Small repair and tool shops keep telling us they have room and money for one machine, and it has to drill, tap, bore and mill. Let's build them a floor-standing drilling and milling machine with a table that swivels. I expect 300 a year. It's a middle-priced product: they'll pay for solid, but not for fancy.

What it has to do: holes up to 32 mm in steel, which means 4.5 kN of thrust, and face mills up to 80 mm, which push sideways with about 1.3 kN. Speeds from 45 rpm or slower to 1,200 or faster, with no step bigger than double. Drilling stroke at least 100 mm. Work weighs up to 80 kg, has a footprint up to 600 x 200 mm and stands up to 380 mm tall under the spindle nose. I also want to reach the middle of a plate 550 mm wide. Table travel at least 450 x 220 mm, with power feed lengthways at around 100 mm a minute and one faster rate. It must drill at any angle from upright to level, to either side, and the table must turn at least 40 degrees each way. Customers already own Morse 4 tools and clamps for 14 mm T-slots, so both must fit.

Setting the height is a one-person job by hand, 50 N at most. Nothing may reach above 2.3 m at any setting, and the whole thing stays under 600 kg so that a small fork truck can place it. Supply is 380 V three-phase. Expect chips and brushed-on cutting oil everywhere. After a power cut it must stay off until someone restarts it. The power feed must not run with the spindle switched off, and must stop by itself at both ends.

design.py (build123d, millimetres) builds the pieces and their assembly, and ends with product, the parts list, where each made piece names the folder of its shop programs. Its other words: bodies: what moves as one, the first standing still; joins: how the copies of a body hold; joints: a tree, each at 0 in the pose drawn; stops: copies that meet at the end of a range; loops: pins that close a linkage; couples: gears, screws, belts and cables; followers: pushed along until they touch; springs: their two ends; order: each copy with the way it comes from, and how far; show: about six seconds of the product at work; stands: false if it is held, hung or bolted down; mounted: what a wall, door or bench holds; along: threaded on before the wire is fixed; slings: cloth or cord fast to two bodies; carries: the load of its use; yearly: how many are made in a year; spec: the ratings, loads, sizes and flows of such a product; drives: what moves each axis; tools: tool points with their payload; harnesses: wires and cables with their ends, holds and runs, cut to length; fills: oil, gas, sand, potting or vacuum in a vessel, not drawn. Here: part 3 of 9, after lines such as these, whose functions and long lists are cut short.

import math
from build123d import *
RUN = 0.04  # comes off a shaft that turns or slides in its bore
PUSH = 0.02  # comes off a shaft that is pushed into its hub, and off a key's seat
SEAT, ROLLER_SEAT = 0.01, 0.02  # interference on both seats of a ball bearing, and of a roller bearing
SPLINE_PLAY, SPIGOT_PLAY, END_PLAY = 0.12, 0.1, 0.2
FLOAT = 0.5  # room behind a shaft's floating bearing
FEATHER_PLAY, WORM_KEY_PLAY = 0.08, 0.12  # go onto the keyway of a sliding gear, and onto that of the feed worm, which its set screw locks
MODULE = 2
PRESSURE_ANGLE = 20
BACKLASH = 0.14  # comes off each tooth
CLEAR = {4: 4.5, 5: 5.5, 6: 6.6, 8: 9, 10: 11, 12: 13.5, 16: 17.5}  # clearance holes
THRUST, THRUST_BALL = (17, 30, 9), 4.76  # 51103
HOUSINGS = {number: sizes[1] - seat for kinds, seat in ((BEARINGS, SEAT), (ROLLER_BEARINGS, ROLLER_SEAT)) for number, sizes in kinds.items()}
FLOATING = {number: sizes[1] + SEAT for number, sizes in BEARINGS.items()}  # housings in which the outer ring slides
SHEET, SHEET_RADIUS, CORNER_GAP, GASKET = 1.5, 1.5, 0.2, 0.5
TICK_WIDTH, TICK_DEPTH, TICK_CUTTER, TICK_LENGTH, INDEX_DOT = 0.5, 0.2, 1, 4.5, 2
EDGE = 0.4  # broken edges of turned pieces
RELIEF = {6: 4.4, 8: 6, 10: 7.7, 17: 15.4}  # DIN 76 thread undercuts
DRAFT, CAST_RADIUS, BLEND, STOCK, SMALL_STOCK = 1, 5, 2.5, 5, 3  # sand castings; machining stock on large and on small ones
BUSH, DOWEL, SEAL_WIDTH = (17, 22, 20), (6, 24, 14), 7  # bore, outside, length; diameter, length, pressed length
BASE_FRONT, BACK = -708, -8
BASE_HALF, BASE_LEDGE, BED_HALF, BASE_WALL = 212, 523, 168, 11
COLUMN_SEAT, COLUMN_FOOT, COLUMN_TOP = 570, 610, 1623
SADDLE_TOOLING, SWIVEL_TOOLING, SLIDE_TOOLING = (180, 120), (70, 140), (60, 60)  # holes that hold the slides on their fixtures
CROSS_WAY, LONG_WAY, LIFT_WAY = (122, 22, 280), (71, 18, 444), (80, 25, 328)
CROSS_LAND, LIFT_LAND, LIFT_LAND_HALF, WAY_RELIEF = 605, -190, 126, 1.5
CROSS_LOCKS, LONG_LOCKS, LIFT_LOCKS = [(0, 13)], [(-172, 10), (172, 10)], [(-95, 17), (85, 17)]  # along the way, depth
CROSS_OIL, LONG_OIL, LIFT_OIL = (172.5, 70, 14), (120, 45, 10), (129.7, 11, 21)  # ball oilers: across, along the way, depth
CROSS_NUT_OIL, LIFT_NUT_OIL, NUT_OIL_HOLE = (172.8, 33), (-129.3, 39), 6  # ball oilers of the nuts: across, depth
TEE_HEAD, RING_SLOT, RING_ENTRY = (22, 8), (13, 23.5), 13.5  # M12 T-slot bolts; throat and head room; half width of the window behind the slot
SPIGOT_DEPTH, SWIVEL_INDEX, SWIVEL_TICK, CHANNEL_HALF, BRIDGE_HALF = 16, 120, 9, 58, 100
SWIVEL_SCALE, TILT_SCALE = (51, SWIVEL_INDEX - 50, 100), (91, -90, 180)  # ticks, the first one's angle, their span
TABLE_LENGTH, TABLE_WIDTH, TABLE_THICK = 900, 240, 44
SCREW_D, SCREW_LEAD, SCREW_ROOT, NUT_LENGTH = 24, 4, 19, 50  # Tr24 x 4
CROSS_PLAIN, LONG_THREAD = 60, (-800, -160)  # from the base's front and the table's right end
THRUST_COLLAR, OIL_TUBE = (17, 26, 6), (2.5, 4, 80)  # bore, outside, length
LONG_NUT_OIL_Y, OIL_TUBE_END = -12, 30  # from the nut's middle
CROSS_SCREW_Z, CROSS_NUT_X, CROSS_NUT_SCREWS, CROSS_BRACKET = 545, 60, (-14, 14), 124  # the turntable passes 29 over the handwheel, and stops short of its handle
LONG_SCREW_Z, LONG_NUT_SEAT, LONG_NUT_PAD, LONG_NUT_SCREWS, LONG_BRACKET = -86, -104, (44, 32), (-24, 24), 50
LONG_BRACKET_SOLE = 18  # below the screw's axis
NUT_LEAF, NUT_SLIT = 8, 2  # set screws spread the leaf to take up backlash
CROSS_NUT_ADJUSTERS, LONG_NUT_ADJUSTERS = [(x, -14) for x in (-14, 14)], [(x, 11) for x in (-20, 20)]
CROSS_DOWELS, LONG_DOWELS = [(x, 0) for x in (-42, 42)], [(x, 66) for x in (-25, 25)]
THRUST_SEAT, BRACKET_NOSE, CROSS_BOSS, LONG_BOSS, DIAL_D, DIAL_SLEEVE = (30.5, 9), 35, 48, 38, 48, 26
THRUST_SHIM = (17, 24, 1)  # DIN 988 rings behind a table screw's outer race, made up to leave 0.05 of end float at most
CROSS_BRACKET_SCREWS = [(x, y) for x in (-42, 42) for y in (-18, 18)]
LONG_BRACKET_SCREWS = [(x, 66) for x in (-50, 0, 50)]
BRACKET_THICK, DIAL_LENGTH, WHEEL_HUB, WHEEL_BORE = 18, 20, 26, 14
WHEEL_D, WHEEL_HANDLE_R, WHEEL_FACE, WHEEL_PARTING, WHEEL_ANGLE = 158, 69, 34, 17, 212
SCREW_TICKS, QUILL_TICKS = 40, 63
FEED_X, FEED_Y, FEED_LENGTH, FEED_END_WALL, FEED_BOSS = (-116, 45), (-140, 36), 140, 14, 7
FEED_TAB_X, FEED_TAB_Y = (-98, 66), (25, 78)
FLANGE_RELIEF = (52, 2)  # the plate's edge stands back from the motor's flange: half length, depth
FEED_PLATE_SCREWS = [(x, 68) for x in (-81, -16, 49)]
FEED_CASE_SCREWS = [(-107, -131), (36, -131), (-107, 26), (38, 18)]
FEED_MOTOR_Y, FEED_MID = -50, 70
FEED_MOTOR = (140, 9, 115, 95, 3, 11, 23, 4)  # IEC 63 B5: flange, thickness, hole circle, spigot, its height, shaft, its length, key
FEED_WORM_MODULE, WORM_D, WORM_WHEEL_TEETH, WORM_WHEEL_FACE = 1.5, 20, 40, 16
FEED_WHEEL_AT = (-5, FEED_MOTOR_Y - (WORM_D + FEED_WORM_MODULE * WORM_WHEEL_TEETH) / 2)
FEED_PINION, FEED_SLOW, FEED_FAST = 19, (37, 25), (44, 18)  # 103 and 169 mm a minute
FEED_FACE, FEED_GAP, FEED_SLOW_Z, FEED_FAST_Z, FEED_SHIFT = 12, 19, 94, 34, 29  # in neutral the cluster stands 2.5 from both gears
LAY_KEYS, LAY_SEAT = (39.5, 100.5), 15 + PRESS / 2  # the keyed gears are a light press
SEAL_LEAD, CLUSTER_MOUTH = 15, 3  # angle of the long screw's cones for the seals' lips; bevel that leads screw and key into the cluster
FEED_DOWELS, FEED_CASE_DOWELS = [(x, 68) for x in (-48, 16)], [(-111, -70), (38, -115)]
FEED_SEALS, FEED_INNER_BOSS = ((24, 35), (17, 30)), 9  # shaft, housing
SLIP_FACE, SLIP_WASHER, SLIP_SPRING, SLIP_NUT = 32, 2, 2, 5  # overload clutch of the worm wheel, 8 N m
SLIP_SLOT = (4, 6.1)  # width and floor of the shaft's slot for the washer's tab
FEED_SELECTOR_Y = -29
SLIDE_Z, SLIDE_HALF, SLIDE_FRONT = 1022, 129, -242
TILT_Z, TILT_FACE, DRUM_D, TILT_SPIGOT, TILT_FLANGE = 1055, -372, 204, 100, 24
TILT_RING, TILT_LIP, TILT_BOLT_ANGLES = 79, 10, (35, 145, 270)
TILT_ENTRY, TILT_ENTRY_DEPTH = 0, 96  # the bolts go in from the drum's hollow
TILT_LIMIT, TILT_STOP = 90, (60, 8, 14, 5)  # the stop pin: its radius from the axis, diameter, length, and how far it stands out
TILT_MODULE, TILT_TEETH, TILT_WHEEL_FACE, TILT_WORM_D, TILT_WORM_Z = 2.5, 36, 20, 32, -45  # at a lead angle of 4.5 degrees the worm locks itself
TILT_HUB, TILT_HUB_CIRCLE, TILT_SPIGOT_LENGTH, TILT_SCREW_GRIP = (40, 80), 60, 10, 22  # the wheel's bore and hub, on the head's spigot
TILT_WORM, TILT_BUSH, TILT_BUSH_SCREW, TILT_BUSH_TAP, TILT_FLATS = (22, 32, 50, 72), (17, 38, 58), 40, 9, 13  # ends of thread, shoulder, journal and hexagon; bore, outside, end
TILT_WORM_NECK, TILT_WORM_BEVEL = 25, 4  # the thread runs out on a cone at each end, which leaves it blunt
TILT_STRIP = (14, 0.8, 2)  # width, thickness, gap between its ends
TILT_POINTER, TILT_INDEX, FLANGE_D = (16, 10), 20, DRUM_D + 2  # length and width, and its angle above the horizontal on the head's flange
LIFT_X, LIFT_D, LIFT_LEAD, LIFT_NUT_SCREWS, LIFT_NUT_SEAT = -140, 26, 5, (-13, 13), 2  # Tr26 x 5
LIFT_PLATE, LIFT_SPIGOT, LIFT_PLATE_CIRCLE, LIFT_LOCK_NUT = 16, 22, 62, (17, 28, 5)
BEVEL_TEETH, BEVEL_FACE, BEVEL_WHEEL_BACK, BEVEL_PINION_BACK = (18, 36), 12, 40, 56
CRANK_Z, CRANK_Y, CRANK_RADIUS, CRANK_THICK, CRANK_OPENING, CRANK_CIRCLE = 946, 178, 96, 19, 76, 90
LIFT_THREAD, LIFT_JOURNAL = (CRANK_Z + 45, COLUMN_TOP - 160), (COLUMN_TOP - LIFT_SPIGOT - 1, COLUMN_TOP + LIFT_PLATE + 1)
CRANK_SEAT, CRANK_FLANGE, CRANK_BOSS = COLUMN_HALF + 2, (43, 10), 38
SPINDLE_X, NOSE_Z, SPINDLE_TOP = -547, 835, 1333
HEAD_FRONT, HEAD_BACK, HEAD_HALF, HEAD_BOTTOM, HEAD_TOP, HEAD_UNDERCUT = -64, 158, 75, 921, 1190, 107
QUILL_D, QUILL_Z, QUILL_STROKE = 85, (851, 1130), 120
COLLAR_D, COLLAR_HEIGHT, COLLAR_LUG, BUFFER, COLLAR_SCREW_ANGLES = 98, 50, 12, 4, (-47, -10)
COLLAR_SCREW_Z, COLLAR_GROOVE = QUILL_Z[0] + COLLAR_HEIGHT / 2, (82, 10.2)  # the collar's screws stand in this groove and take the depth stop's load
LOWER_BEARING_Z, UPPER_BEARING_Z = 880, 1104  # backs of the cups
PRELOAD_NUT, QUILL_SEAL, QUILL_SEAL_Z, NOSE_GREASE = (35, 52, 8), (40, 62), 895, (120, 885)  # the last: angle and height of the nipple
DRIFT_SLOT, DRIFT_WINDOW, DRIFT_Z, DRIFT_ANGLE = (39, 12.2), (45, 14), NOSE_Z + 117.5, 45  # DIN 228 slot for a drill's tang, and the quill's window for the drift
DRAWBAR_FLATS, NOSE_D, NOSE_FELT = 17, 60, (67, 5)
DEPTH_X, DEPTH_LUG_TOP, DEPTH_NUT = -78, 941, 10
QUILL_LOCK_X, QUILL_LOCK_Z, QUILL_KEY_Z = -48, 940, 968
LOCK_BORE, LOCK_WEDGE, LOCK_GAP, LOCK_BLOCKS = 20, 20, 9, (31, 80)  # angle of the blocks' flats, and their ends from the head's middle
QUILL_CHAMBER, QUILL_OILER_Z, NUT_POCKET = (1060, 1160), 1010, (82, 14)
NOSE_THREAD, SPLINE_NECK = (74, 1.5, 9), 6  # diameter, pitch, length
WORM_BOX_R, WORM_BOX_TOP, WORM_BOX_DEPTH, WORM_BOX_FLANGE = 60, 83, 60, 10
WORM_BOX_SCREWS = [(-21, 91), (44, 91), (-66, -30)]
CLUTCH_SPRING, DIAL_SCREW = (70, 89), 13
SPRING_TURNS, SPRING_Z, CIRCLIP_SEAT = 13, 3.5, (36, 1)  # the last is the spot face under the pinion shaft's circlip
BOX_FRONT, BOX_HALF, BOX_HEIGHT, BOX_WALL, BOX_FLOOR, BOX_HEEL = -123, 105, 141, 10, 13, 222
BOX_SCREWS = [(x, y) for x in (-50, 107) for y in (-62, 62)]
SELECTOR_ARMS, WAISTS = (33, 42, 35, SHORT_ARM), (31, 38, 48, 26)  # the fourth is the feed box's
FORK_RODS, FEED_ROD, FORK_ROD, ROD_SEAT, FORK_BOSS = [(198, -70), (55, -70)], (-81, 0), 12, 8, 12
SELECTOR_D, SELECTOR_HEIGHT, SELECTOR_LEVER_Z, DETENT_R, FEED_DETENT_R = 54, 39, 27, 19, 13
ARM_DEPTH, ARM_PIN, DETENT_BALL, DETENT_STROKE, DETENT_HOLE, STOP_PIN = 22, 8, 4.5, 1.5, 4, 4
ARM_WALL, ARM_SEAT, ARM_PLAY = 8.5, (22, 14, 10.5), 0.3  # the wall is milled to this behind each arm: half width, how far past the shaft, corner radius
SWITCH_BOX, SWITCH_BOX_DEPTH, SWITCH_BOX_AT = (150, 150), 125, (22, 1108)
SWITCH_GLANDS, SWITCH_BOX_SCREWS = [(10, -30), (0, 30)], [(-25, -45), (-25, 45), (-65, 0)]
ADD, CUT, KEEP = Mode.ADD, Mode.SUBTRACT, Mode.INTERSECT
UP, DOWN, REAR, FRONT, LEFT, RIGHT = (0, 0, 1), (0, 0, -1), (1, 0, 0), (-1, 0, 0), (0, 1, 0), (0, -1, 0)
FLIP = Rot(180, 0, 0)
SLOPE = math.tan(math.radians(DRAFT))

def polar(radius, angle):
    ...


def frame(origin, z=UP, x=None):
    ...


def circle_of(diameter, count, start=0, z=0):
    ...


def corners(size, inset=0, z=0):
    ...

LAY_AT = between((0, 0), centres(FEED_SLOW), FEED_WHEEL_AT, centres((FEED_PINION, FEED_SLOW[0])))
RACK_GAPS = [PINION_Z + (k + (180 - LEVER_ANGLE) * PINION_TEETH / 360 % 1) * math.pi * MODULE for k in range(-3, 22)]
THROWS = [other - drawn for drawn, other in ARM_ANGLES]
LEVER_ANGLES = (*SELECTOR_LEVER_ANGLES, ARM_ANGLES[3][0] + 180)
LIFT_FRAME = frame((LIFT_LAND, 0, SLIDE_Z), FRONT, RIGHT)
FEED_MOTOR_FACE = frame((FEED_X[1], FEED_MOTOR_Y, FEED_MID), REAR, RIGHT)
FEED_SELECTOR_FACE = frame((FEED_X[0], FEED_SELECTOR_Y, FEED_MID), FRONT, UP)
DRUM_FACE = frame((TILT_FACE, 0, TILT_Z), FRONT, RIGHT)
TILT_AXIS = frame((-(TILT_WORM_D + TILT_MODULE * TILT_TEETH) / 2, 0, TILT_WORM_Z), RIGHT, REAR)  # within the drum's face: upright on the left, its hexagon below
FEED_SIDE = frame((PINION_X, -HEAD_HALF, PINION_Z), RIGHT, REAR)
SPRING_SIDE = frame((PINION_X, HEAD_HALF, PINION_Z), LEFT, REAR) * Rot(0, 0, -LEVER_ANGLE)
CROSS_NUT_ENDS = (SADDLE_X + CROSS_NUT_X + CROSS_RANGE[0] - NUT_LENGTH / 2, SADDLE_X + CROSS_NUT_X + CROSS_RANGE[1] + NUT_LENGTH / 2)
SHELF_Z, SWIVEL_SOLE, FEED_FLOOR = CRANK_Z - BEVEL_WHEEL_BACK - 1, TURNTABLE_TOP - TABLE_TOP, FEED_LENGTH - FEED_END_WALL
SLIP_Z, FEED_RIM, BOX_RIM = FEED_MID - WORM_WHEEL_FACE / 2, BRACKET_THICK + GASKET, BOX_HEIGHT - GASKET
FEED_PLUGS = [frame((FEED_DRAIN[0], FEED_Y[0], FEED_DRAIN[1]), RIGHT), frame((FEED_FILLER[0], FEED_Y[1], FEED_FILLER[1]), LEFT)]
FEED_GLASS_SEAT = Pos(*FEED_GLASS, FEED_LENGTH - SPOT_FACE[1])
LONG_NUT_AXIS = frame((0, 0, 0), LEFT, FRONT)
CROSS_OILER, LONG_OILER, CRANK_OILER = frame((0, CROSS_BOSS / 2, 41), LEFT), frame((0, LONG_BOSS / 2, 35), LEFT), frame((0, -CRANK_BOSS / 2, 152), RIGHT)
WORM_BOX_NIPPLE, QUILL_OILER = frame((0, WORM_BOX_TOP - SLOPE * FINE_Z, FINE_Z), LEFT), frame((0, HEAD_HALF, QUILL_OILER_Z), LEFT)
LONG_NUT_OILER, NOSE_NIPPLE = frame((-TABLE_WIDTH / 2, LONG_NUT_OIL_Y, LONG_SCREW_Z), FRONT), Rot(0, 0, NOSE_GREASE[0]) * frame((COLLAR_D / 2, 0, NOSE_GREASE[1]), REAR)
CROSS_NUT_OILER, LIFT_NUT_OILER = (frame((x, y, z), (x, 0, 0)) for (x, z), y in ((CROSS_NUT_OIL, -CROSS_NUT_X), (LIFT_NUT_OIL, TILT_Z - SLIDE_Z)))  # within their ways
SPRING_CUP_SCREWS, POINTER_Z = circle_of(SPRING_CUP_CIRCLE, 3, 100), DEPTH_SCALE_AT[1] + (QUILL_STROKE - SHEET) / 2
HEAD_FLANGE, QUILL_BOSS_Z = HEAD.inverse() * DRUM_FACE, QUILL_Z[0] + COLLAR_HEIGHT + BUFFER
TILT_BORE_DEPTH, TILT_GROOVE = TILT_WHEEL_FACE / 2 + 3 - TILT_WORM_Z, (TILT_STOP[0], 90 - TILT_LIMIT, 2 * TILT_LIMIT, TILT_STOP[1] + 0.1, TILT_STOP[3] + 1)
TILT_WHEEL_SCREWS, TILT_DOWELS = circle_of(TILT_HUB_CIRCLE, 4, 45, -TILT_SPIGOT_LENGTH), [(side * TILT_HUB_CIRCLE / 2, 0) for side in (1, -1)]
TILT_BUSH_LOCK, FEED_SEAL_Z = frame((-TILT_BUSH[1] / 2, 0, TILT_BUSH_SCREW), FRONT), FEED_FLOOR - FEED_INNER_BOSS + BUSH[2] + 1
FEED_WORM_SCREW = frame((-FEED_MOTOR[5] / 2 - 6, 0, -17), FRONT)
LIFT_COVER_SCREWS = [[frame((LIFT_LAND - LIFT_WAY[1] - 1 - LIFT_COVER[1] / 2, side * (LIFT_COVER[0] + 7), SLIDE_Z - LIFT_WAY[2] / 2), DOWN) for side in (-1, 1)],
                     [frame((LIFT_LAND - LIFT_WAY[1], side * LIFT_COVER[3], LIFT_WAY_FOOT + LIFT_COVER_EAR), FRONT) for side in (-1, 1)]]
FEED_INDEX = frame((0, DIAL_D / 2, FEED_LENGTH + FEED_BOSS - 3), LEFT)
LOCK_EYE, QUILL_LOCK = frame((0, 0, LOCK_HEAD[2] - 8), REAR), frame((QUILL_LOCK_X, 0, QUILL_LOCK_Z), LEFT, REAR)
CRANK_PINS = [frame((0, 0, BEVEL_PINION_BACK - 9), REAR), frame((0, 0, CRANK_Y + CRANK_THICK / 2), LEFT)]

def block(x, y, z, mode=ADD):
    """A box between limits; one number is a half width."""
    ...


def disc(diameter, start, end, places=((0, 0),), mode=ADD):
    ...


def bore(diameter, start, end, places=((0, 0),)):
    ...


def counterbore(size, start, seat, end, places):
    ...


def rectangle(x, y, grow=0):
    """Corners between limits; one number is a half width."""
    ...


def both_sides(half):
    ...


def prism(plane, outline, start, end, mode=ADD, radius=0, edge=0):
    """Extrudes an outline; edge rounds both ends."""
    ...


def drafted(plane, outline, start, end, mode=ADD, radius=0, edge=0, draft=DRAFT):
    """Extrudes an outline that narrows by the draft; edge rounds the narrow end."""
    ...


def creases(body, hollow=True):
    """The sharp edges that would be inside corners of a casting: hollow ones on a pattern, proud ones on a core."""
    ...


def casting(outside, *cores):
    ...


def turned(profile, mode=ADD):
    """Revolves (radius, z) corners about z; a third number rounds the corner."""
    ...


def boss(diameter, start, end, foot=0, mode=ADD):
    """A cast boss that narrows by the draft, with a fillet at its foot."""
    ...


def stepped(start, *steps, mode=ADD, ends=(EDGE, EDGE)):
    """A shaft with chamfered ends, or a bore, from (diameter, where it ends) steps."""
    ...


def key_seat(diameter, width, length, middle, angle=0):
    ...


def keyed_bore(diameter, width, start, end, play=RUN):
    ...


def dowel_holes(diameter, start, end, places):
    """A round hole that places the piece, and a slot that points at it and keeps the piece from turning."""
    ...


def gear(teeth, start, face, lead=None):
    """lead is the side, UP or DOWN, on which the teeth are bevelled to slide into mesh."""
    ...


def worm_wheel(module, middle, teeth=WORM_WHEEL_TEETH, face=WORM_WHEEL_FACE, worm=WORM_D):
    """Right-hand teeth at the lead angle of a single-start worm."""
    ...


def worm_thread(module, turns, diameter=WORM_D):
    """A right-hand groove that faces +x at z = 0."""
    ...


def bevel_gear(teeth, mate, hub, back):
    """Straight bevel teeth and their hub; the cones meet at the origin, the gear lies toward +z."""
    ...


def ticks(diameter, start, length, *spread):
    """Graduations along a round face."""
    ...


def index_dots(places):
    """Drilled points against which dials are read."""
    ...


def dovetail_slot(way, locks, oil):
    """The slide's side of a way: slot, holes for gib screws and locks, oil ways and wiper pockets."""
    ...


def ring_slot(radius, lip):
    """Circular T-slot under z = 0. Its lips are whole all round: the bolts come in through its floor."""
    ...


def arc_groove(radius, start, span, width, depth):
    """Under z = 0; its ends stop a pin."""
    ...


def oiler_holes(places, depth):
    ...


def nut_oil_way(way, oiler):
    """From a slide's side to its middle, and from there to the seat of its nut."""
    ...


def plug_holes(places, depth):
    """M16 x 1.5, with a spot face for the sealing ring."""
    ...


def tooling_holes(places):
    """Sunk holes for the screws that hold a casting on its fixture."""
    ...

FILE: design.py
def split_thread(slit, adjusters):
    """Tr24 x 4 along z, with a slit between two heights that leaves a leaf at the nut's end."""
    leaf = NUT_LENGTH / 2 - NUT_LEAF
    bore(SCREW_D, -NUT_LENGTH, NUT_LENGTH)
    block(NUT_LENGTH, slit, (leaf - NUT_SLIT, leaf), CUT)
    bore(6, leaf, NUT_LENGTH, adjusters)


def make_cross_nut():  # left-hand, so that clockwise moves the table away
    top = CROSS_LAND + CROSS_WAY[1] + 1 - CROSS_SCREW_Z
    with BuildPart() as nut:
        block(20, (-20, top), NUT_LENGTH / 2)
        split_thread((-20, 16), CROSS_NUT_ADJUSTERS)
        bore(8, -20, 0, [frame((0, top, z), LEFT) for z in CROSS_NUT_SCREWS])
        bore(NUT_OIL_HOLE, 0, top, [frame((0, 0, 0), LEFT)])
    return nut.part


def make_long_nut():
    half = LONG_SCREW_Z - LONG_NUT_SEAT
    with BuildPart() as nut:
        block(35, NUT_LENGTH / 2, half)
        with Locations(LONG_NUT_AXIS):
            split_thread((-8, half), LONG_NUT_ADJUSTERS)
        counterbore(8, -half, half - 10, half, [(x, 0) for x in LONG_NUT_SCREWS])
        with Locations(frame((0, LONG_NUT_OIL_Y, 0), FRONT)):  # the oil tube lies between this step and its oiler
            stepped(0, (OIL_TUBE[0], OIL_TUBE_END), (OIL_TUBE[1], NUT_LENGTH), mode=CUT)
    return nut.part


def wheel_end(shoulder):
    """Seat of dial and handwheel, with the M10 end for their nut."""
    seat = shoulder + DIAL_LENGTH + WHEEL_HUB
    stepped(shoulder - 1, (WHEEL_BORE - PUSH, seat - 1), (RELIEF[10], seat + 2), (10, seat + 15), ends=(EDGE, 1.2))
    key_seat(WHEEL_BORE, 5, 20, seat - WHEEL_HUB / 2)


def make_cross_screw():  # left-hand
    with BuildPart() as screw:
        stepped(BASE_FRONT - CROSS_NUT_ENDS[1] + 2, (SCREW_D, -CROSS_PLAIN), (SCREW_ROOT, 2 * SCREW_LEAD - CROSS_PLAIN), (SCREW_D, 0), (17 - RUN, CROSS_BRACKET), ends=(2.5, EDGE))
        wheel_end(CROSS_BRACKET)
    return screw.part


def make_long_screw():
    """Left of the thread it is no thicker than the root, and passes through the nut. A cone leads onto each seal's land."""
    shoulder, land, journal, slope = FEED_LENGTH + FEED_BOSS + END_PLAY, BRACKET_THICK + 2, (17 - RUN) / 2, math.tan(math.radians(SEAL_LEAD))
    with BuildPart() as screw:
        stepped(-TABLE_LENGTH - LONG_BRACKET, (17 - RUN, THRUST_COLLAR[2] - TABLE_LENGTH), (SCREW_ROOT, LONG_THREAD[0]),
                (SCREW_D, LONG_THREAD[1]), (SCREW_ROOT, LONG_THREAD[1] + 2 * SCREW_LEAD), (SCREW_D, land))
        turned([(0, land - 1), (SCREW_D / 2, land - 1), (SCREW_D / 2, land), (journal, land + (SCREW_D / 2 - journal) / slope),
                (journal, shoulder - 2), (journal - 2 * slope, shoulder), (0, shoulder)])
        key_seat(17, 5, 63, FEED_MID)
        wheel_end(shoulder)
        with Locations(Pos(0, 0, -TABLE_LENGTH) * FLIP):
            wheel_end(LONG_BRACKET)
    return screw.part


def make_thrust_collar():  # backs the long screw's inner thrust bearing
    return ring(*THRUST_COLLAR)


def bracket_outside(outline, length, diameter, edge):
    """Parted at the flange's back."""
    with BuildPart() as body:
        drafted(Plane.XY, outline, -SMALL_STOCK, BRACKET_THICK, radius=6, edge=edge)
        boss(diameter, BRACKET_THICK, length + SMALL_STOCK, 3)
        drafted(Plane.XY, outline, -SMALL_STOCK, length + SMALL_STOCK, KEEP, 6)
    return body.part


def screw_bracket(outside, length, screws, dowels, oiler, sole=TABLE_WIDTH):
    """Carries a lead screw in bushes, between two thrust bearings; the outer one lies deeper by its shims."""
    end = length - END_PLAY
    with BuildPart() as bracket:
        casting(outside)
        block(TABLE_WIDTH, (-sole, TABLE_WIDTH), (0, end), KEEP)
        turned(rectangle((BRACKET_NOSE / 2, BRACKET_NOSE), (end - 6, end)), CUT)
        ticks(BRACKET_NOSE, end, -TICK_LENGTH, 1, 90)  # the dial's index
        stepped(0, THRUST_SEAT, (BUSH[1], length - THRUST_SEAT[1] - THRUST_SHIM[2]), (THRUST_SEAT[0], length), mode=CUT)
        counterbore(8, 0, BRACKET_THICK - 8, BRACKET_THICK, screws)
        dowel_holes(DOWEL[0], 0, BRACKET_THICK, dowels)
        bore(8, -15, 1, [oiler])
    return bracket.part


def cross_bracket_outside():
    return bracket_outside(rectangle(55, 31), CROSS_BRACKET, CROSS_BOSS, 2)


def make_cross_bracket():
    return screw_bracket(cross_bracket_outside(), CROSS_BRACKET, CROSS_BRACKET_SCREWS, CROSS_DOWELS, CROSS_OILER)


def long_bracket_outside():
    return bracket_outside(both_sides([(24, -LONG_BRACKET_SOLE - SMALL_STOCK), (44, 46), (64, 46), (64, 78)]), LONG_BRACKET, LONG_BOSS, 0)


def make_long_bracket():
    """Its underside is milled, and passes 2 over the turntable."""
    return screw_bracket(long_bracket_outside(), LONG_BRACKET, LONG_BRACKET_SCREWS, LONG_DOWELS, LONG_OILER, LONG_BRACKET_SOLE)


def dial(diameter, hole, length, count, screw, size=6):
    with BuildPart() as ring:
        stepped(0, (diameter, length))
        bore(hole, 0, length)
        ticks(diameter, 0, TICK_LENGTH, count)
        bore(size, 0, diameter, [frame((0, 0, screw), REAR)])
    return ring.part


def make_screw_dial():  # 0.1 mm a tick; it is zeroed on its sleeve
    return dial(DIAL_D, DIAL_SLEEVE, DIAL_LENGTH - 1, SCREW_TICKS, DIAL_SCREW)


def make_dial_sleeve():
    return ring(WHEEL_BORE, DIAL_SLEEVE - RUN, DIAL_LENGTH)


def wheel_section(stock=0):
    """Hub, dished web and rim; the casting has stock on the hub's back and round the rim."""
    rim = WHEEL_D / 2
    edge = [(rim + stock - 0.3, 12, 2), (rim + stock, WHEEL_PARTING), (rim + stock - 0.5, WHEEL_FACE + stock, 2)] if stock else [(rim, 14, 5), (rim, WHEEL_FACE, 5)]
    back = [(rim - 12, 12)] if stock else [(rim - 16, 14)]
    return [(0, -stock), (24 - stock / 4, -stock), (26, 8, 3), (rim - 20, 16, 3), *back, *edge, (rim - 21 + stock / 3, WHEEL_FACE + stock), (rim - 24, 25, 3), (33, 18, 3), (29, WHEEL_HUB + 2, 2), (0, WHEEL_HUB + 2)]


def wheel_outside():
    with BuildPart() as body:
        turned(wheel_section(SMALL_STOCK))
    return body.part


def make_handwheel():
    with BuildPart() as wheel:
        turned(wheel_section())
        bore(32, WHEEL_HUB, WHEEL_FACE)
        keyed_bore(WHEEL_BORE, 5, 0, WHEEL_HUB)
        bore(8, 0, WHEEL_FACE, [(WHEEL_HANDLE_R, 0)])
    return wheel.part


# ---- Table feed box
def feed_plate_outside():
    """Parted at the face toward the table; its outline follows the rim of the case."""
    (front, low), _, (_, high), _ = rectangle(FEED_X, FEED_Y, SLOPE * FEED_LENGTH)
    half, depth = FLANGE_RELIEF
    relief = [(FEED_X[1] - x, FEED_MOTOR_Y - y) for y, x in both_sides([(half + 4 * depth, 0), (half, depth)])]
    with BuildPart() as body:
        drafted(Plane.XY, [(front, low), (FEED_X[1], low), *relief, (FEED_X[1], FEED_TAB_Y[0]), (FEED_TAB_X[1], FEED_TAB_Y[0]), (FEED_TAB_X[1], FEED_TAB_Y[1]),
                           (FEED_TAB_X[0], FEED_TAB_Y[1]), (FEED_TAB_X[0], high), (front, high)], -SMALL_STOCK, BRACKET_THICK + SMALL_STOCK, radius=4)
    return body.part


def make_feed_plate():
    with BuildPart() as plate:
        casting(feed_plate_outside())
        block(TABLE_WIDTH, TABLE_WIDTH, (0, BRACKET_THICK), KEEP)
        stepped(0, (SCREW_D + 1, BRACKET_THICK - SEAL_WIDTH), (FEED_SEALS[0][1], BRACKET_THICK), mode=CUT)
        with Locations(LAY_AT, FEED_WHEEL_AT):
            stepped(BRACKET_THICK - 9 - FLOAT, (23, BRACKET_THICK - 8 - FLOAT), (FLOATING[6001], BRACKET_THICK), mode=CUT)
        counterbore(8, 0, BRACKET_THICK - 8, BRACKET_THICK, FEED_PLATE_SCREWS)
        counterbore(6, BRACKET_THICK, 8, 0, FEED_CASE_SCREWS)
        bore(FORK_ROD, BRACKET_THICK - ROD_SEAT - 0.5, BRACKET_THICK, [FEED_ROD])
        dowel_holes(DOWEL[0], 0, DOWEL[1] - DOWEL[2] + 1, FEED_DOWELS)
        dowel_holes(4, BRACKET_THICK - 7, BRACKET_THICK, FEED_CASE_DOWELS)
    return plate.part

def selector_holes(index, radius):
    """Bore of a selector's shaft, the two holes that its detent drops into, and the groove of its stop pin."""
    bore(12, -BOX_WALL - 1, 0)
    bore(DETENT_HOLE, -3, 0, [polar(radius, LEVER_ANGLES[index] + 180 + throw) for throw in (0, THROWS[index])])
    arc_groove(radius, LEVER_ANGLES[index], THROWS[index], STOP_PIN + 0.1, 3)


def arm_seat(x, y, inward):
    """Plan of the flat that is milled on the cored wall, from the rim to past a selector's shaft."""
    half = ARM_SEAT[0]
    return rectangle(*((at + way * ARM_WALL, at + way * (ARM_WALL + half)) if way else (at - half, at + half) for at, way in zip((x, y), inward)))


def feed_case_outline(z):
    (front, low), (rear, _), (_, high), _ = rectangle((FEED_X[0], FEED_X[1] + 2), FEED_Y, SLOPE * (FEED_LENGTH - z))
    return [(front, low), (rear, low), (rear, high, 18), (front, high)]


def feed_case_room():
    """Leaves bosses for the screws."""
    with BuildSketch() as plan:
        Polygon(*rectangle((FEED_X[0] + BOX_WALL, FEED_X[1] - 13), (FEED_Y[0] + 7, FEED_Y[1] - 6)), align=None)
        with Locations(*FEED_CASE_SCREWS):
            Circle(8, mode=CUT)
        fillet(plan.vertices(), 4)
    return plan.sketch


def feed_case_outside():
    """Parted at the rim."""
    rim = FEED_RIM - SMALL_STOCK
    with BuildPart() as body:
        drafted(Plane.XY, feed_case_outline(rim), rim, FEED_LENGTH, radius=CAST_RADIUS, edge=2)
        boss(DIAL_D, FEED_LENGTH, FEED_LENGTH + FEED_BOSS - 1, 2)
    return body.part


def feed_case_core():
    rim = FEED_RIM - SMALL_STOCK
    with BuildPart() as core:
        extrude(Pos(0, 0, rim) * feed_case_room(), FEED_FLOOR - rim)
        fillet(core.edges().group_by(Axis.Z)[-1], 3)
        boss(42, FEED_FLOOR, FEED_FLOOR - FEED_INNER_BOSS, 3, CUT)
    return core.part


def make_feed_case():
    with BuildPart() as case:
        casting(feed_case_outside(), feed_case_core())
        block((-TABLE_WIDTH, FEED_X[1]), TABLE_WIDTH, (FEED_RIM, TABLE_WIDTH), KEEP)
        bore(6, FEED_RIM, FEED_RIM + 20, FEED_CASE_SCREWS)
        bore(4, FEED_RIM, FEED_RIM + 7, FEED_CASE_DOWELS)
        index_dots([FEED_INDEX])
        stepped(FEED_FLOOR - FEED_INNER_BOSS, (BUSH[1], FEED_SEAL_Z), (FEED_SEALS[1][1], FEED_LENGTH + FEED_BOSS), mode=CUT)  # the seal goes in from outside
        prism(Plane.XY, arm_seat(FEED_X[0], FEED_SELECTOR_Y, REAR), FEED_RIM, FEED_MID + ARM_SEAT[1], CUT, ARM_SEAT[2])
        with Locations(LAY_AT, FEED_WHEEL_AT):
            stepped(FEED_FLOOR, (HOUSINGS[6001], FEED_FLOOR + 8), (23, FEED_FLOOR + 9), mode=CUT)
        bore(FORK_ROD, FEED_FLOOR, FEED_FLOOR + ROD_SEAT + 0.5, [FEED_ROD])
        plug_holes([FEED_GLASS_SEAT], FEED_END_WALL)
        plug_holes(FEED_PLUGS, 9)
        with Locations(FEED_MOTOR_FACE):  # IEC 63 B5 seat
            stepped(-14, (30, -FEED_MOTOR[4] - 0.5 - SEAL_WIDTH), (FEED_SEALS[0][1], -FEED_MOTOR[4] - 0.5), (FEED_MOTOR[3], 0), mode=CUT)
            bore(8, -14, 0, circle_of(FEED_MOTOR[2], 4, 45))
        with Locations(FEED_SELECTOR_FACE):
            bore(44, 0, 3)
            selector_holes(3, FEED_DETENT_R)
            bore(DETENT_HOLE, -3, 0, [polar(FEED_DETENT_R, 90)])  # neutral, for hand feed
    return case.part


def make_feed_gasket():  # oil paper
    with BuildPart() as gasket:
        prism(Plane.XY, feed_case_outline(FEED_RIM), 0, GASKET, radius=CAST_RADIUS)
        block((FEED_X[1], TABLE_WIDTH), TABLE_WIDTH, GASKET, CUT)
        extrude(feed_case_room(), GASKET, mode=CUT)
        bore(CLEAR[6], 0, GASKET, FEED_CASE_SCREWS)
        bore(CLEAR[4], 0, GASKET, FEED_CASE_DOWELS)
    return gasket.part


def make_feed_worm():
    """It goes onto the motor's shaft to the floor of its bore; a lip seal on its hub keeps the oil from the motor."""
    face = FEED_X[1] - FEED_WHEEL_AT[0]
    with BuildPart() as worm:
        stepped(-14, (WORM_D + 2 * FEED_WORM_MODULE, 14), (15, 23), (FEED_SEALS[0][0], face - 4))
        worm_thread(FEED_WORM_MODULE, 8)
        keyed_bore(FEED_MOTOR[5], FEED_MOTOR[7], face - FEED_MOTOR[6], face, WORM_KEY_PLAY)
        bore(6, -7, 1, [Pos(0, 0, face) * FEED_WORM_SCREW])
    return worm.part


def make_feed_worm_wheel():  # hobbed without a throat, it beds in on the worm
    """A disc spring clamps it between the shaft's collar and a washer; it slips if the table is jammed."""
    with BuildPart() as wheel:
        worm_wheel(FEED_WORM_MODULE, 0)
        stepped(-WORM_WHEEL_FACE, (SLIP_FACE + 1, SLIP_WASHER - WORM_WHEEL_FACE / 2), (15, WORM_WHEEL_FACE), mode=CUT)
    return wheel.part


def make_slip_washer():
    """Its tab keeps it turning with the shaft, so that slipping doesn't drag on the nuts."""
    width, floor = SLIP_SLOT
    with BuildPart() as washer:
        disc(SLIP_FACE, 0, SLIP_WASHER)
        bore(15.2, 0, SLIP_WASHER)
        block((floor + 0.1, SLIP_FACE / 4), width / 2 - 0.15, (0, SLIP_WASHER))
    return washer.part


def make_feed_pinion_shaft():
    nut = SLIP_Z - SLIP_SPRING
    with BuildPart() as shaft:
        stepped(BRACKET_THICK - 8, (12 + SEAT, BRACKET_THICK), (13.5, nut - 2 * SLIP_NUT), (15 - RUN, SLIP_Z + WORM_WHEEL_FACE),
                (SLIP_FACE, FEED_SLOW_Z + 1), (16, FEED_FLOOR), (12 + SEAT, FEED_FLOOR + 8))
        gear(FEED_PINION, FEED_SLOW_Z, FEED_FACE)
        with BuildSketch(Plane.YZ.offset(SLIP_SLOT[1])):
            SlotCenterPoint((0, SLIP_Z / 2), (0, SLIP_Z + SLIP_WASHER + 0.5), SLIP_SLOT[0])
        extrude(amount=2, mode=CUT)
    return shaft.part


def make_feed_layshaft():
    with BuildPart() as shaft:
        stepped(BRACKET_THICK - 8, (12 + SEAT, BRACKET_THICK), (14.5, FEED_FAST_Z - 2), (LAY_SEAT, FEED_FAST_Z + FEED_FACE), (19, FEED_SLOW_Z),
                (LAY_SEAT, FEED_SLOW_Z + FEED_FACE + 2), (14.5, FEED_FLOOR), (12 + SEAT, FEED_FLOOR + 8))
        for z in LAY_KEYS:
            key_seat(15, 5, 12, z)
    return shaft.part


def plain_gear(teeth, face, hole, key, lead):
    with BuildPart() as wheel:
        gear(teeth, 0, face, lead)
        keyed_bore(hole, key, 0, face)
    return wheel.part


def make_feed_slow_gear():
    return plain_gear(FEED_SLOW[0], FEED_FACE, 15, 5, DOWN)


def make_feed_fast_gear():
    return plain_gear(FEED_FAST[0], FEED_FACE, 15, 5, UP)


def cluster(lower, upper, face, gap, waist, hole, key, leads):
    with BuildPart() as pair:
        gear(lower, 0, face, leads[0])
        disc(waist, face, face + gap)
        gear(upper, face + gap, face, leads[1])
        keyed_bore(hole, key, 0, 2 * face + gap, FEATHER_PLAY)
    return pair.part


def make_feed_cluster():
    """Its mouth is wider than its play in the fork and than the keyway is deep, so the key's round nose runs round in it until it drops in."""
    with BuildPart() as pair:
        add(cluster(FEED_FAST[1], FEED_SLOW[1], FEED_FACE, FEED_GAP, WAISTS[3], 17, 5, (DOWN, UP)))
        turned([(0, 0), (17 / 2 + CLUSTER_MOUTH, 0), (17 / 2, CLUSTER_MOUTH), (0, CLUSTER_MOUTH)], CUT)
    return pair.part


# ---- Head slide and lift
def drum_section():
    """(radius, z) from the tilt face back to the slide."""
    drum, length = DRUM_D / 2, SLIDE_FRONT - TILT_FACE
    return [(drum, 0), (drum, -42), (drum - 2.5, -45), (drum, -62), (drum, 2 - length), (drum + 2, -length)]


def slide_outside():
    """Parted at the face toward the column."""
    ends, back = (SLIDE_Z - LIFT_WAY[2] / 2, SLIDE_Z + LIFT_WAY[2] / 2), LIFT_LAND + STOCK
    with BuildPart() as body:
        drafted(Plane.YZ, rectangle(SLIDE_HALF + 1, (ends[0] - STOCK, ends[1] + 1)), back, SLIDE_FRONT, radius=6, edge=4)
        with Locations(DRUM_FACE):
            boss(DRUM_D + 2 * STOCK + 4, TILT_FACE - SLIDE_FRONT, STOCK, 3)
    return body.part


def slide_cores():
    """The hollow of the drum with the tilt worm's two bosses and its window into the T-slot's floor, and the channel of the dovetail."""
    wall, mouth, length = DRUM_D / 2 - 14, TILT_SPIGOT / 2 - STOCK, SLIDE_FRONT - TILT_FACE
    with BuildPart() as hollow, Locations(DRUM_FACE):
        turned([(0, STOCK), (mouth, STOCK), (mouth, -30, 3), (wall, -30, 8), (wall, -length, 8), (0, -length)])
        for side, half in ((1, TILT_BUSH[0]), (-1, TILT_BUSH[1] / 2 + 7)):
            prism(Plane.XY, rectangle((-DRUM_D, TILT_AXIS.position.X + half), (side * (TILT_WORM[1] - SMALL_STOCK), side * DRUM_D)), TILT_WORM_Z - half, 0, CUT, 14, CAST_RADIUS)
        fillet(creases(hollow, hollow=False), BLEND)
        with Locations(polar(TILT_RING, TILT_ENTRY)):
            prism(Plane.XY, rectangle(RING_ENTRY, RING_ENTRY), -TILT_ENTRY_DEPTH, 2 - TILT_LIP - TEE_HEAD[1], radius=CAST_RADIUS, edge=BLEND)
    with BuildPart() as channel, Locations(LIFT_FRAME):
        prism(Plane.XZ, both_sides([(LIFT_WAY[0] - STOCK, -STOCK), (LIFT_WAY[0] - STOCK - 1, LIFT_WAY[1] + 1 - STOCK, CAST_RADIUS)]), -LIFT_WAY[2] / 2 - STOCK, LIFT_WAY[2] / 2 + STOCK)
    return hollow.part, channel.part


def make_head_slide():
    length, ceiling = SLIDE_FRONT - TILT_FACE, TILT_FACE - LIFT_LAND + LIFT_WAY[1] + 1
    with BuildPart() as slide:
        casting(slide_outside(), *slide_cores())
        block((TILT_FACE, LIFT_LAND), BASE_HALF, (SLIDE_Z - LIFT_WAY[2] / 2, COLUMN_TOP), KEEP)
        with Locations(DRUM_FACE):
            turned([*drum_section(), (SLIDE_HALF - 6, -length), (SLIDE_HALF - 6, 0)], CUT)
            bore(TILT_SPIGOT, -TILT_BORE_DEPTH, 0)
            ring_slot(TILT_RING, TILT_LIP)
            arc_groove(*TILT_GROOVE)
            with Locations(TILT_AXIS):
                stepped(-TILT_WORM[2] - 3, (TILT_BUSH[0], -TILT_WORM[1] - END_PLAY), (TILT_BUSH[1], DRUM_D / 2), mode=CUT)
                bore(10, -2, DRUM_D / 4, [TILT_BUSH_LOCK])
            counterbore(10, -length - 30, -length - LIFT_NUT_SEAT, -length, [(0, z) for z in LIFT_NUT_SCREWS])
            tooling_holes(corners(SLIDE_TOOLING, z=ceiling))
        with Locations(LIFT_FRAME):
            dovetail_slot(LIFT_WAY, LIFT_LOCKS, LIFT_OIL)
            nut_oil_way(LIFT_WAY, LIFT_NUT_OILER)
        bore(5, -14, 0, LIFT_COVER_SCREWS[0])
    return slide.part


def make_tilt_wheel():  # hobbed without a throat
    """Screwed and dowelled to the head's spigot. Lying level, the head weighs on it with 185 N m, 4.1 kN at the teeth."""
    (hole, hub), back = TILT_HUB, TILT_WORM_Z - TILT_WHEEL_FACE / 2
    with BuildPart() as wheel:
        stepped(TILT_WORM_Z, (hub, -TILT_SPIGOT_LENGTH))
        worm_wheel(TILT_MODULE, TILT_WORM_Z, TILT_TEETH, TILT_WHEEL_FACE, TILT_WORM_D)
        bore(hole, back, 0)
        counterbore(8, 0, -TILT_SCREW_GRIP, back, TILT_WHEEL_SCREWS)
        dowel_holes(DOWEL[0], DOWEL[2] - DOWEL[1] - 1 - TILT_SPIGOT_LENGTH, -TILT_SPIGOT_LENGTH, TILT_DOWELS)
    return wheel.part


def tilt_worm_blank():
    """The (radius, z) corners of the stretch that is threaded."""
    end = TILT_WORM[0]
    return [(r, z) for z, r in both_sides([(end, 0), (end, TILT_WORM_NECK / 2), (end - TILT_WORM_BEVEL, TILT_WORM_D / 2 + TILT_MODULE)])]


def make_tilt_worm():
    """Holds the head while its nuts are slack, and winds it 10 degrees a turn with 20 N m at most on a 13 socket."""
    (_, shoulder, journal, end), (hole, _, bush) = TILT_WORM, TILT_BUSH
    with BuildPart() as worm:
        stepped(-journal, (hole - RUN, -shoulder), (TILT_WORM_NECK, shoulder), (hole - RUN, bush + 1), ends=(1, EDGE))
        turned(tilt_worm_blank())
        worm_thread(TILT_MODULE, 8, TILT_WORM_D)
        hexagon(TILT_FLATS, bush, end)
    return worm.part


def make_tilt_bush():  # the dog of a set screw takes the worm's thrust
    hole, outside, end = TILT_BUSH
    with BuildPart() as bush:
        stepped(TILT_WORM[1], (outside - RUN, end), ends=(1, EDGE))
        bore(hole, 0, end)
        bore(7, -outside / 2, 0, [TILT_BUSH_LOCK])
    return bush.part


def make_tilt_scale():
    width, thickness, gap = TILT_STRIP
    with BuildPart() as strip:
        disc(DRUM_D + 2 * thickness, -1 - width, -1)
        bore(DRUM_D, -1 - width, 0)
        block((-DRUM_D, 0), gap / 2, 2 * width, CUT)
        ticks(DRUM_D + 2 * thickness, -1, -SWIVEL_TICK, *TILT_SCALE)
    return strip.part


def make_tilt_pointer():
    (length, width), thickness = TILT_POINTER, TILT_STRIP[1]
    with BuildPart() as pointer:
        turned(rectangle((FLANGE_D / 2, FLANGE_D / 2 + thickness), (0, width)))
        block((0, FLANGE_D), length / 2, width, KEEP)
        ticks(FLANGE_D + 2 * thickness, 0, width - 2, 1)
    return pointer.part


def make_lift_nut():
    face = LIFT_LAND - LIFT_WAY[1] - 1 - LIFT_X
    with BuildPart() as nut:
        prism(Plane.XY, [(face, -20), (21, -20, 12), (21, 20, 12), (face, 20)], -NUT_LENGTH / 2, NUT_LENGTH / 2)
        bore(LIFT_D, -NUT_LENGTH, NUT_LENGTH)
        bore(10, -26, 0, [frame((face, 0, z), FRONT) for z in LIFT_NUT_SCREWS])
        bore(NUT_OIL_HOLE, 0, -face, [frame((0, 0, 0), FRONT)])  # what runs on down the screw oils the bevel gears
    return nut.part


def make_lift_screw():  # hangs from its top end
    shoulder, seat = LIFT_JOURNAL
    with BuildPart() as screw:
        stepped(CRANK_Z - BEVEL_WHEEL_BACK - 24, (17 - RUN, CRANK_Z - 15.5), (20, LIFT_THREAD[0]), (LIFT_D, LIFT_THREAD[1]), (20, LIFT_THREAD[1] + 2 * LIFT_LEAD),
                (LIFT_D, shoulder), (17 - RUN, seat - 2), (RELIEF[17], seat), (17 - RUN, seat + 13), ends=(1, 0.8))
        key_seat(17, 5, 20, CRANK_Z - BEVEL_WHEEL_BACK + 12)
    return screw.part


def make_lift_bearing_plate():
    """Guides the screw in a bush; the upper thrust bearing carries the head, the lower one the push of winding down."""
    shoulder, seat = (z - COLUMN_TOP for z in LIFT_JOURNAL)
    with BuildPart() as plate:
        stepped(-LIFT_SPIGOT, (40 - RUN, 0), (82, LIFT_PLATE))
        stepped(shoulder, (THRUST_SEAT[0], shoulder + THRUST[2]), (BUSH[1], seat - THRUST[2]), (THRUST_SEAT[0], seat), mode=CUT)
        counterbore(8, 0, LIFT_PLATE - 6, LIFT_PLATE, circle_of(LIFT_PLATE_CIRCLE, 3))
    return plate.part


def make_bevel_wheel():
    with BuildPart() as wheel:
        bevel_gear(*BEVEL_TEETH[::-1], 34, BEVEL_WHEEL_BACK)
        keyed_bore(17, 5, 0, BEVEL_WHEEL_BACK)
    return wheel.part


def make_bevel_pinion():
    with BuildPart() as pinion:
        bevel_gear(*BEVEL_TEETH, 26, BEVEL_PINION_BACK)
        bore(14, 0, BEVEL_PINION_BACK)
        bore(5, -13, 13, CRANK_PINS[:1])
    return pinion.part


def make_crank_shaft():
    with BuildPart() as shaft:
        stepped(29, (14 - PUSH, BEVEL_PINION_BACK), (17 - RUN, CRANK_Y), (14 - PUSH, CRANK_Y + CRANK_THICK))
        bore(5, -9, 9, CRANK_PINS)
    return shaft.part


def crank_bracket_outside():
    """Parted at the flange's back."""
    (half, thick), back = CRANK_FLANGE, CRANK_SEAT - SMALL_STOCK
    with BuildPart() as body:
        drafted(Plane.XY, rectangle(half, half), back, CRANK_SEAT + thick, radius=10, edge=2)
        boss(CRANK_BOSS, CRANK_SEAT + thick, CRANK_Y + SMALL_STOCK, 3)
        boss(CRANK_OPENING + 4.5, back, CRANK_SEAT - 8, 2)
        boss(CRANK_BOSS, CRANK_SEAT - 8, BEVEL_PINION_BACK - SMALL_STOCK, CAST_RADIUS)
    return body.part


def make_crank_bracket():
    with BuildPart() as bracket:
        casting(crank_bracket_outside())
        stepped(BEVEL_PINION_BACK + END_PLAY, (CRANK_OPENING - RUN, CRANK_SEAT), (2 * CRANK_OPENING, CRANK_Y - END_PLAY), mode=KEEP)
        bore(BUSH[1], 0, CRANK_Y)
        bore(CLEAR[6], CRANK_SEAT, CRANK_Y, circle_of(CRANK_CIRCLE, 4, 45))
        bore(8, -15, 1, [CRANK_OILER])
    return bracket.part


def make_lift_crank():
    with BuildPart() as crank:
        with BuildSketch():
            SlotCenterPoint((CRANK_RADIUS / 2, 0), (0, 0), 26)
        extrude(amount=CRANK_THICK)
        block((18, CRANK_RADIUS - 18), 13, (12, CRANK_THICK), CUT)
        bore(14, 0, CRANK_THICK)
        bore(10, 0, CRANK_THICK, [(CRANK_RADIUS, 0)])
        bore(5, -13, 13, [frame((0, 0, CRANK_THICK / 2), LEFT)])
    return crank.part


# ---- Head, quill and spindle
def head_outside():
    """Parted down the middle; a core forms the flange."""
    top, (nut_y, nut_z), (length, half) = HEAD_TOP + STOCK + 0.8, polar(TILT_RING, TILT_BOLT_ANGLES[0]), NUT_POCKET
    flange, spigot, rim = TILT_FACE - SPINDLE_X - TILT_FLANGE, TILT_SPIGOT / 2 + STOCK, FLANGE_D / 2
    pocket = [(x, z, half - 1 if x else 3) for x, z in rectangle((-length, 0), half)]
    with BuildPart() as body:
        for side in (-1, 1):
            drafted(Plane.XZ, [(HEAD_FRONT, HEAD_BOTTOM - 1, 7), (HEAD_UNDERCUT, HEAD_BOTTOM - 1, 10), (HEAD_UNDERCUT, 992), (HEAD_BACK, 1002), (HEAD_BACK, top), (HEAD_FRONT, top)],
                    0, side * HEAD_HALF, radius=5.5, edge=4)
        prism(Plane.XY, rectangle((DEPTH_X - 14, 0), 16), HEAD_BOTTOM + 9, DEPTH_LUG_TOP, radius=10, edge=2)  # depth stop
        fillet(creases(body), 2)
        turned([(0, QUILL_BOSS_Z - STOCK), (51, QUILL_BOSS_Z - STOCK), (52, QUILL_BOSS_Z), (58.5, HEAD_BOTTOM + 1), (0, HEAD_BOTTOM + 1)])
        fillet(creases(body).filter_by_position(Axis.Z, 0, HEAD_BOTTOM + 2), BLEND)
        with Locations(HEAD_FLANGE):
            turned([(0, -TILT_SPIGOT_LENGTH - STOCK), (spigot, -TILT_SPIGOT_LENGTH - STOCK), (spigot, -STOCK, 3), (rim, -STOCK), (rim, TILT_FLANGE, 3), (0, TILT_FLANGE)])
        fillet(creases(body).filter_by_position(Axis.X, HEAD_UNDERCUT, HEAD_BACK + 1), 2)
        for side in (-1, 1):  # room for the upper tilt nuts; their seats stay square
            with Locations(Pos(flange, side * (HEAD_HALF + 3), TILT_Z + nut_z) * Rot(0, 0, side * DRAFT)):
                drafted(Plane.XZ, pocket, 0, side * (HEAD_HALF + 3 - nut_y + half), CUT, edge=2)
        with Locations(FEED_SIDE):  # stock on the worm box's seat
            drafted(Plane.XY, rectangle((WORM_BOX_SCREWS[2][0] - 12, WORM_BOX_R - 16), (-50, WORM_BOX_TOP + 22)), -5, SMALL_STOCK, radius=6)
        fillet([edge for edge in creases(body) if edge.bounding_box().max.Y < 4 - HEAD_HALF and edge.center().X < HEAD_UNDERCUT], BLEND)
    return body.part


def head_core():
    """The quill's bore with the chamber around its upper part, the room behind with its opening in the flange, and the window behind the pinion."""
    top, wall = HEAD_TOP + STOCK, QUILL_D / 2 + 11.5
    with BuildPart() as core:
        prism(Plane.XZ, [(wall, 970), (HEAD_UNDERCUT - 12, 970), (HEAD_UNDERCUT - 12, 1004), (HEAD_BACK - 14, 1014), (HEAD_BACK - 14, top + 10), (wall, top + 10)], -42, 42, radius=6, edge=CAST_RADIUS)
        prism(Plane.YZ, rectangle(54, (HEAD_BOTTOM + 16, 986)), wall, HEAD_UNDERCUT + 6, radius=6, edge=CAST_RADIUS)
        disc(TILT_HUB[0], -TILT_SPIGOT_LENGTH - STOCK, 40, [HEAD_FLANGE])
        disc(QUILL_D - 2 * STOCK, QUILL_BOSS_Z - STOCK, top + 10)
        prism(Plane.XY, rectangle((HEAD_FRONT + 13, wall + 8), HEAD_HALF - 21), *QUILL_CHAMBER, radius=10, edge=CAST_RADIUS)
    return core.part


def make_head_body():
    with BuildPart() as head:
        casting(head_outside(), head_core())
        block((-DRUM_D, HEAD_FLANGE.position.X + TILT_SPIGOT_LENGTH), DRUM_D, (QUILL_BOSS_Z, HEAD_TOP), KEEP)
        with Locations(HEAD_FLANGE):
            turned(rectangle((TILT_SPIGOT / 2 - RUN, DRUM_D), (-TILT_SPIGOT_LENGTH, 0)), CUT)
            bore(8, 0, 24, TILT_WHEEL_SCREWS)  # for the tilt wheel and the stop pin
            bore(DOWEL[0], -TILT_SPIGOT_LENGTH, DOWEL[2] + 1 - TILT_SPIGOT_LENGTH, TILT_DOWELS)
            bore(TILT_STOP[1], 0, TILT_STOP[2] - TILT_STOP[3] + 1, [(0, TILT_STOP[0])])
            bore(CLEAR[12], 0, TILT_FLANGE, [polar(TILT_RING, a) for a in TILT_BOLT_ANGLES])
        bore(QUILL_D, QUILL_BOSS_Z, HEAD_TOP)
        bore(CLEAR[12], HEAD_BOTTOM, DEPTH_LUG_TOP, [(DEPTH_X, 0)])
        bore(8, HEAD_TOP - 24, HEAD_TOP, BOX_SCREWS)
        with Locations(FEED_SIDE):
            block((-DRUM_D, WORM_BOX_R), DRUM_D, (0, STOCK), CUT)
            stepped(-2 * HEAD_HALF, (25, -HEAD_HALF - 55), (45, 0), mode=CUT)
            bore(6, -18, 0, WORM_BOX_SCREWS)
        with Locations(SPRING_SIDE):
            bore(5, -14, 0, SPRING_CUP_SCREWS)
            bore(CIRCLIP_SEAT[0], -CIRCLIP_SEAT[1], 0)
        bore(LOCK_BORE, -LOCK_BLOCKS[0] - 0.5, HEAD_HALF, [QUILL_LOCK])
        bore(10, 0, -HEAD_FRONT, [frame((0, 0, QUILL_KEY_Z), FRONT)])
        oiler_holes([QUILL_OILER], HEAD_HALF)
        bore(6, -14, 0, [frame((SWITCH_BOX_AT[0] + x, HEAD_HALF, SWITCH_BOX_AT[1] + z), LEFT) for x, z in SWITCH_BOX_SCREWS])
    return head.part


def drift_slot(length, width, angle=0):
    with BuildSketch(Plane.YZ) as slot, Locations((0, DRIFT_Z)):
        SlotOverall(length, width, 90)
    add(Rot(0, 0, angle) * extrude(slot.sketch, QUILL_D, both=True, mode=Mode.PRIVATE), mode=CUT)

def make_quill():
    (low, high), pitch, slope = QUILL_Z, math.pi * MODULE, math.tan(math.radians(PRESSURE_ANGLE))
    line, (nose, _, cap), (groove, width) = QUILL_D / 2 - MODULE, NOSE_THREAD, COLLAR_GROOVE
    gap = [(line + rise, z) for z, rise in both_sides([(pitch / 4 + BACKLASH / 2 + rise * slope, rise) for rise in (-1.25 * MODULE, 1.1 * MODULE)])]
    with BuildPart() as quill:
        stepped(low, (QUILL_D - RUN, COLLAR_SCREW_Z - width / 2), (groove, COLLAR_SCREW_Z + width / 2), (QUILL_D - RUN, high))
        stepped(low, (nose, low + cap - 2.5), (nose + 0.5, low + cap), (HOUSINGS[32008], LOWER_BEARING_Z), (QUILL_SEAL[1], QUILL_SEAL_Z), (55, UPPER_BEARING_Z),
                (HOUSINGS[32007], high), mode=CUT)
        with Locations(*[(0, 0, z) for z in RACK_GAPS]):  # rack
            prism(Plane.XZ, gap, -25, 25, CUT)
        prism(Plane.YZ, rectangle((-3.6, 3.6), (QUILL_KEY_Z - 6, QUILL_KEY_Z + QUILL_STROKE + 6)), -QUILL_D / 2, 4.5 - QUILL_D / 2, CUT, 3.5)  # key slot
        drift_slot(*DRIFT_WINDOW, DRIFT_ANGLE)
        bore(3, -COLLAR_D / 2, 0, [NOSE_NIPPLE])  # grease enters between the nose bearing and its seal
    return quill.part


def make_nose_cap():
    diameter, _, length = NOSE_THREAD
    with BuildPart() as cap:
        stepped(0, (diameter, length), ends=(1, 1))
        stepped(0, (NOSE_D + 0.5, length - NOSE_FELT[1]), (NOSE_FELT[0], length), mode=CUT)
        bore(3, 0, 2.5, circle_of(66, 2))  # for a pin spanner
    return cap.part


def make_nose_felt():  # squeezed by an eighth, it keeps the grease in and the chips out
    return ring(NOSE_D - 1, *NOSE_FELT)
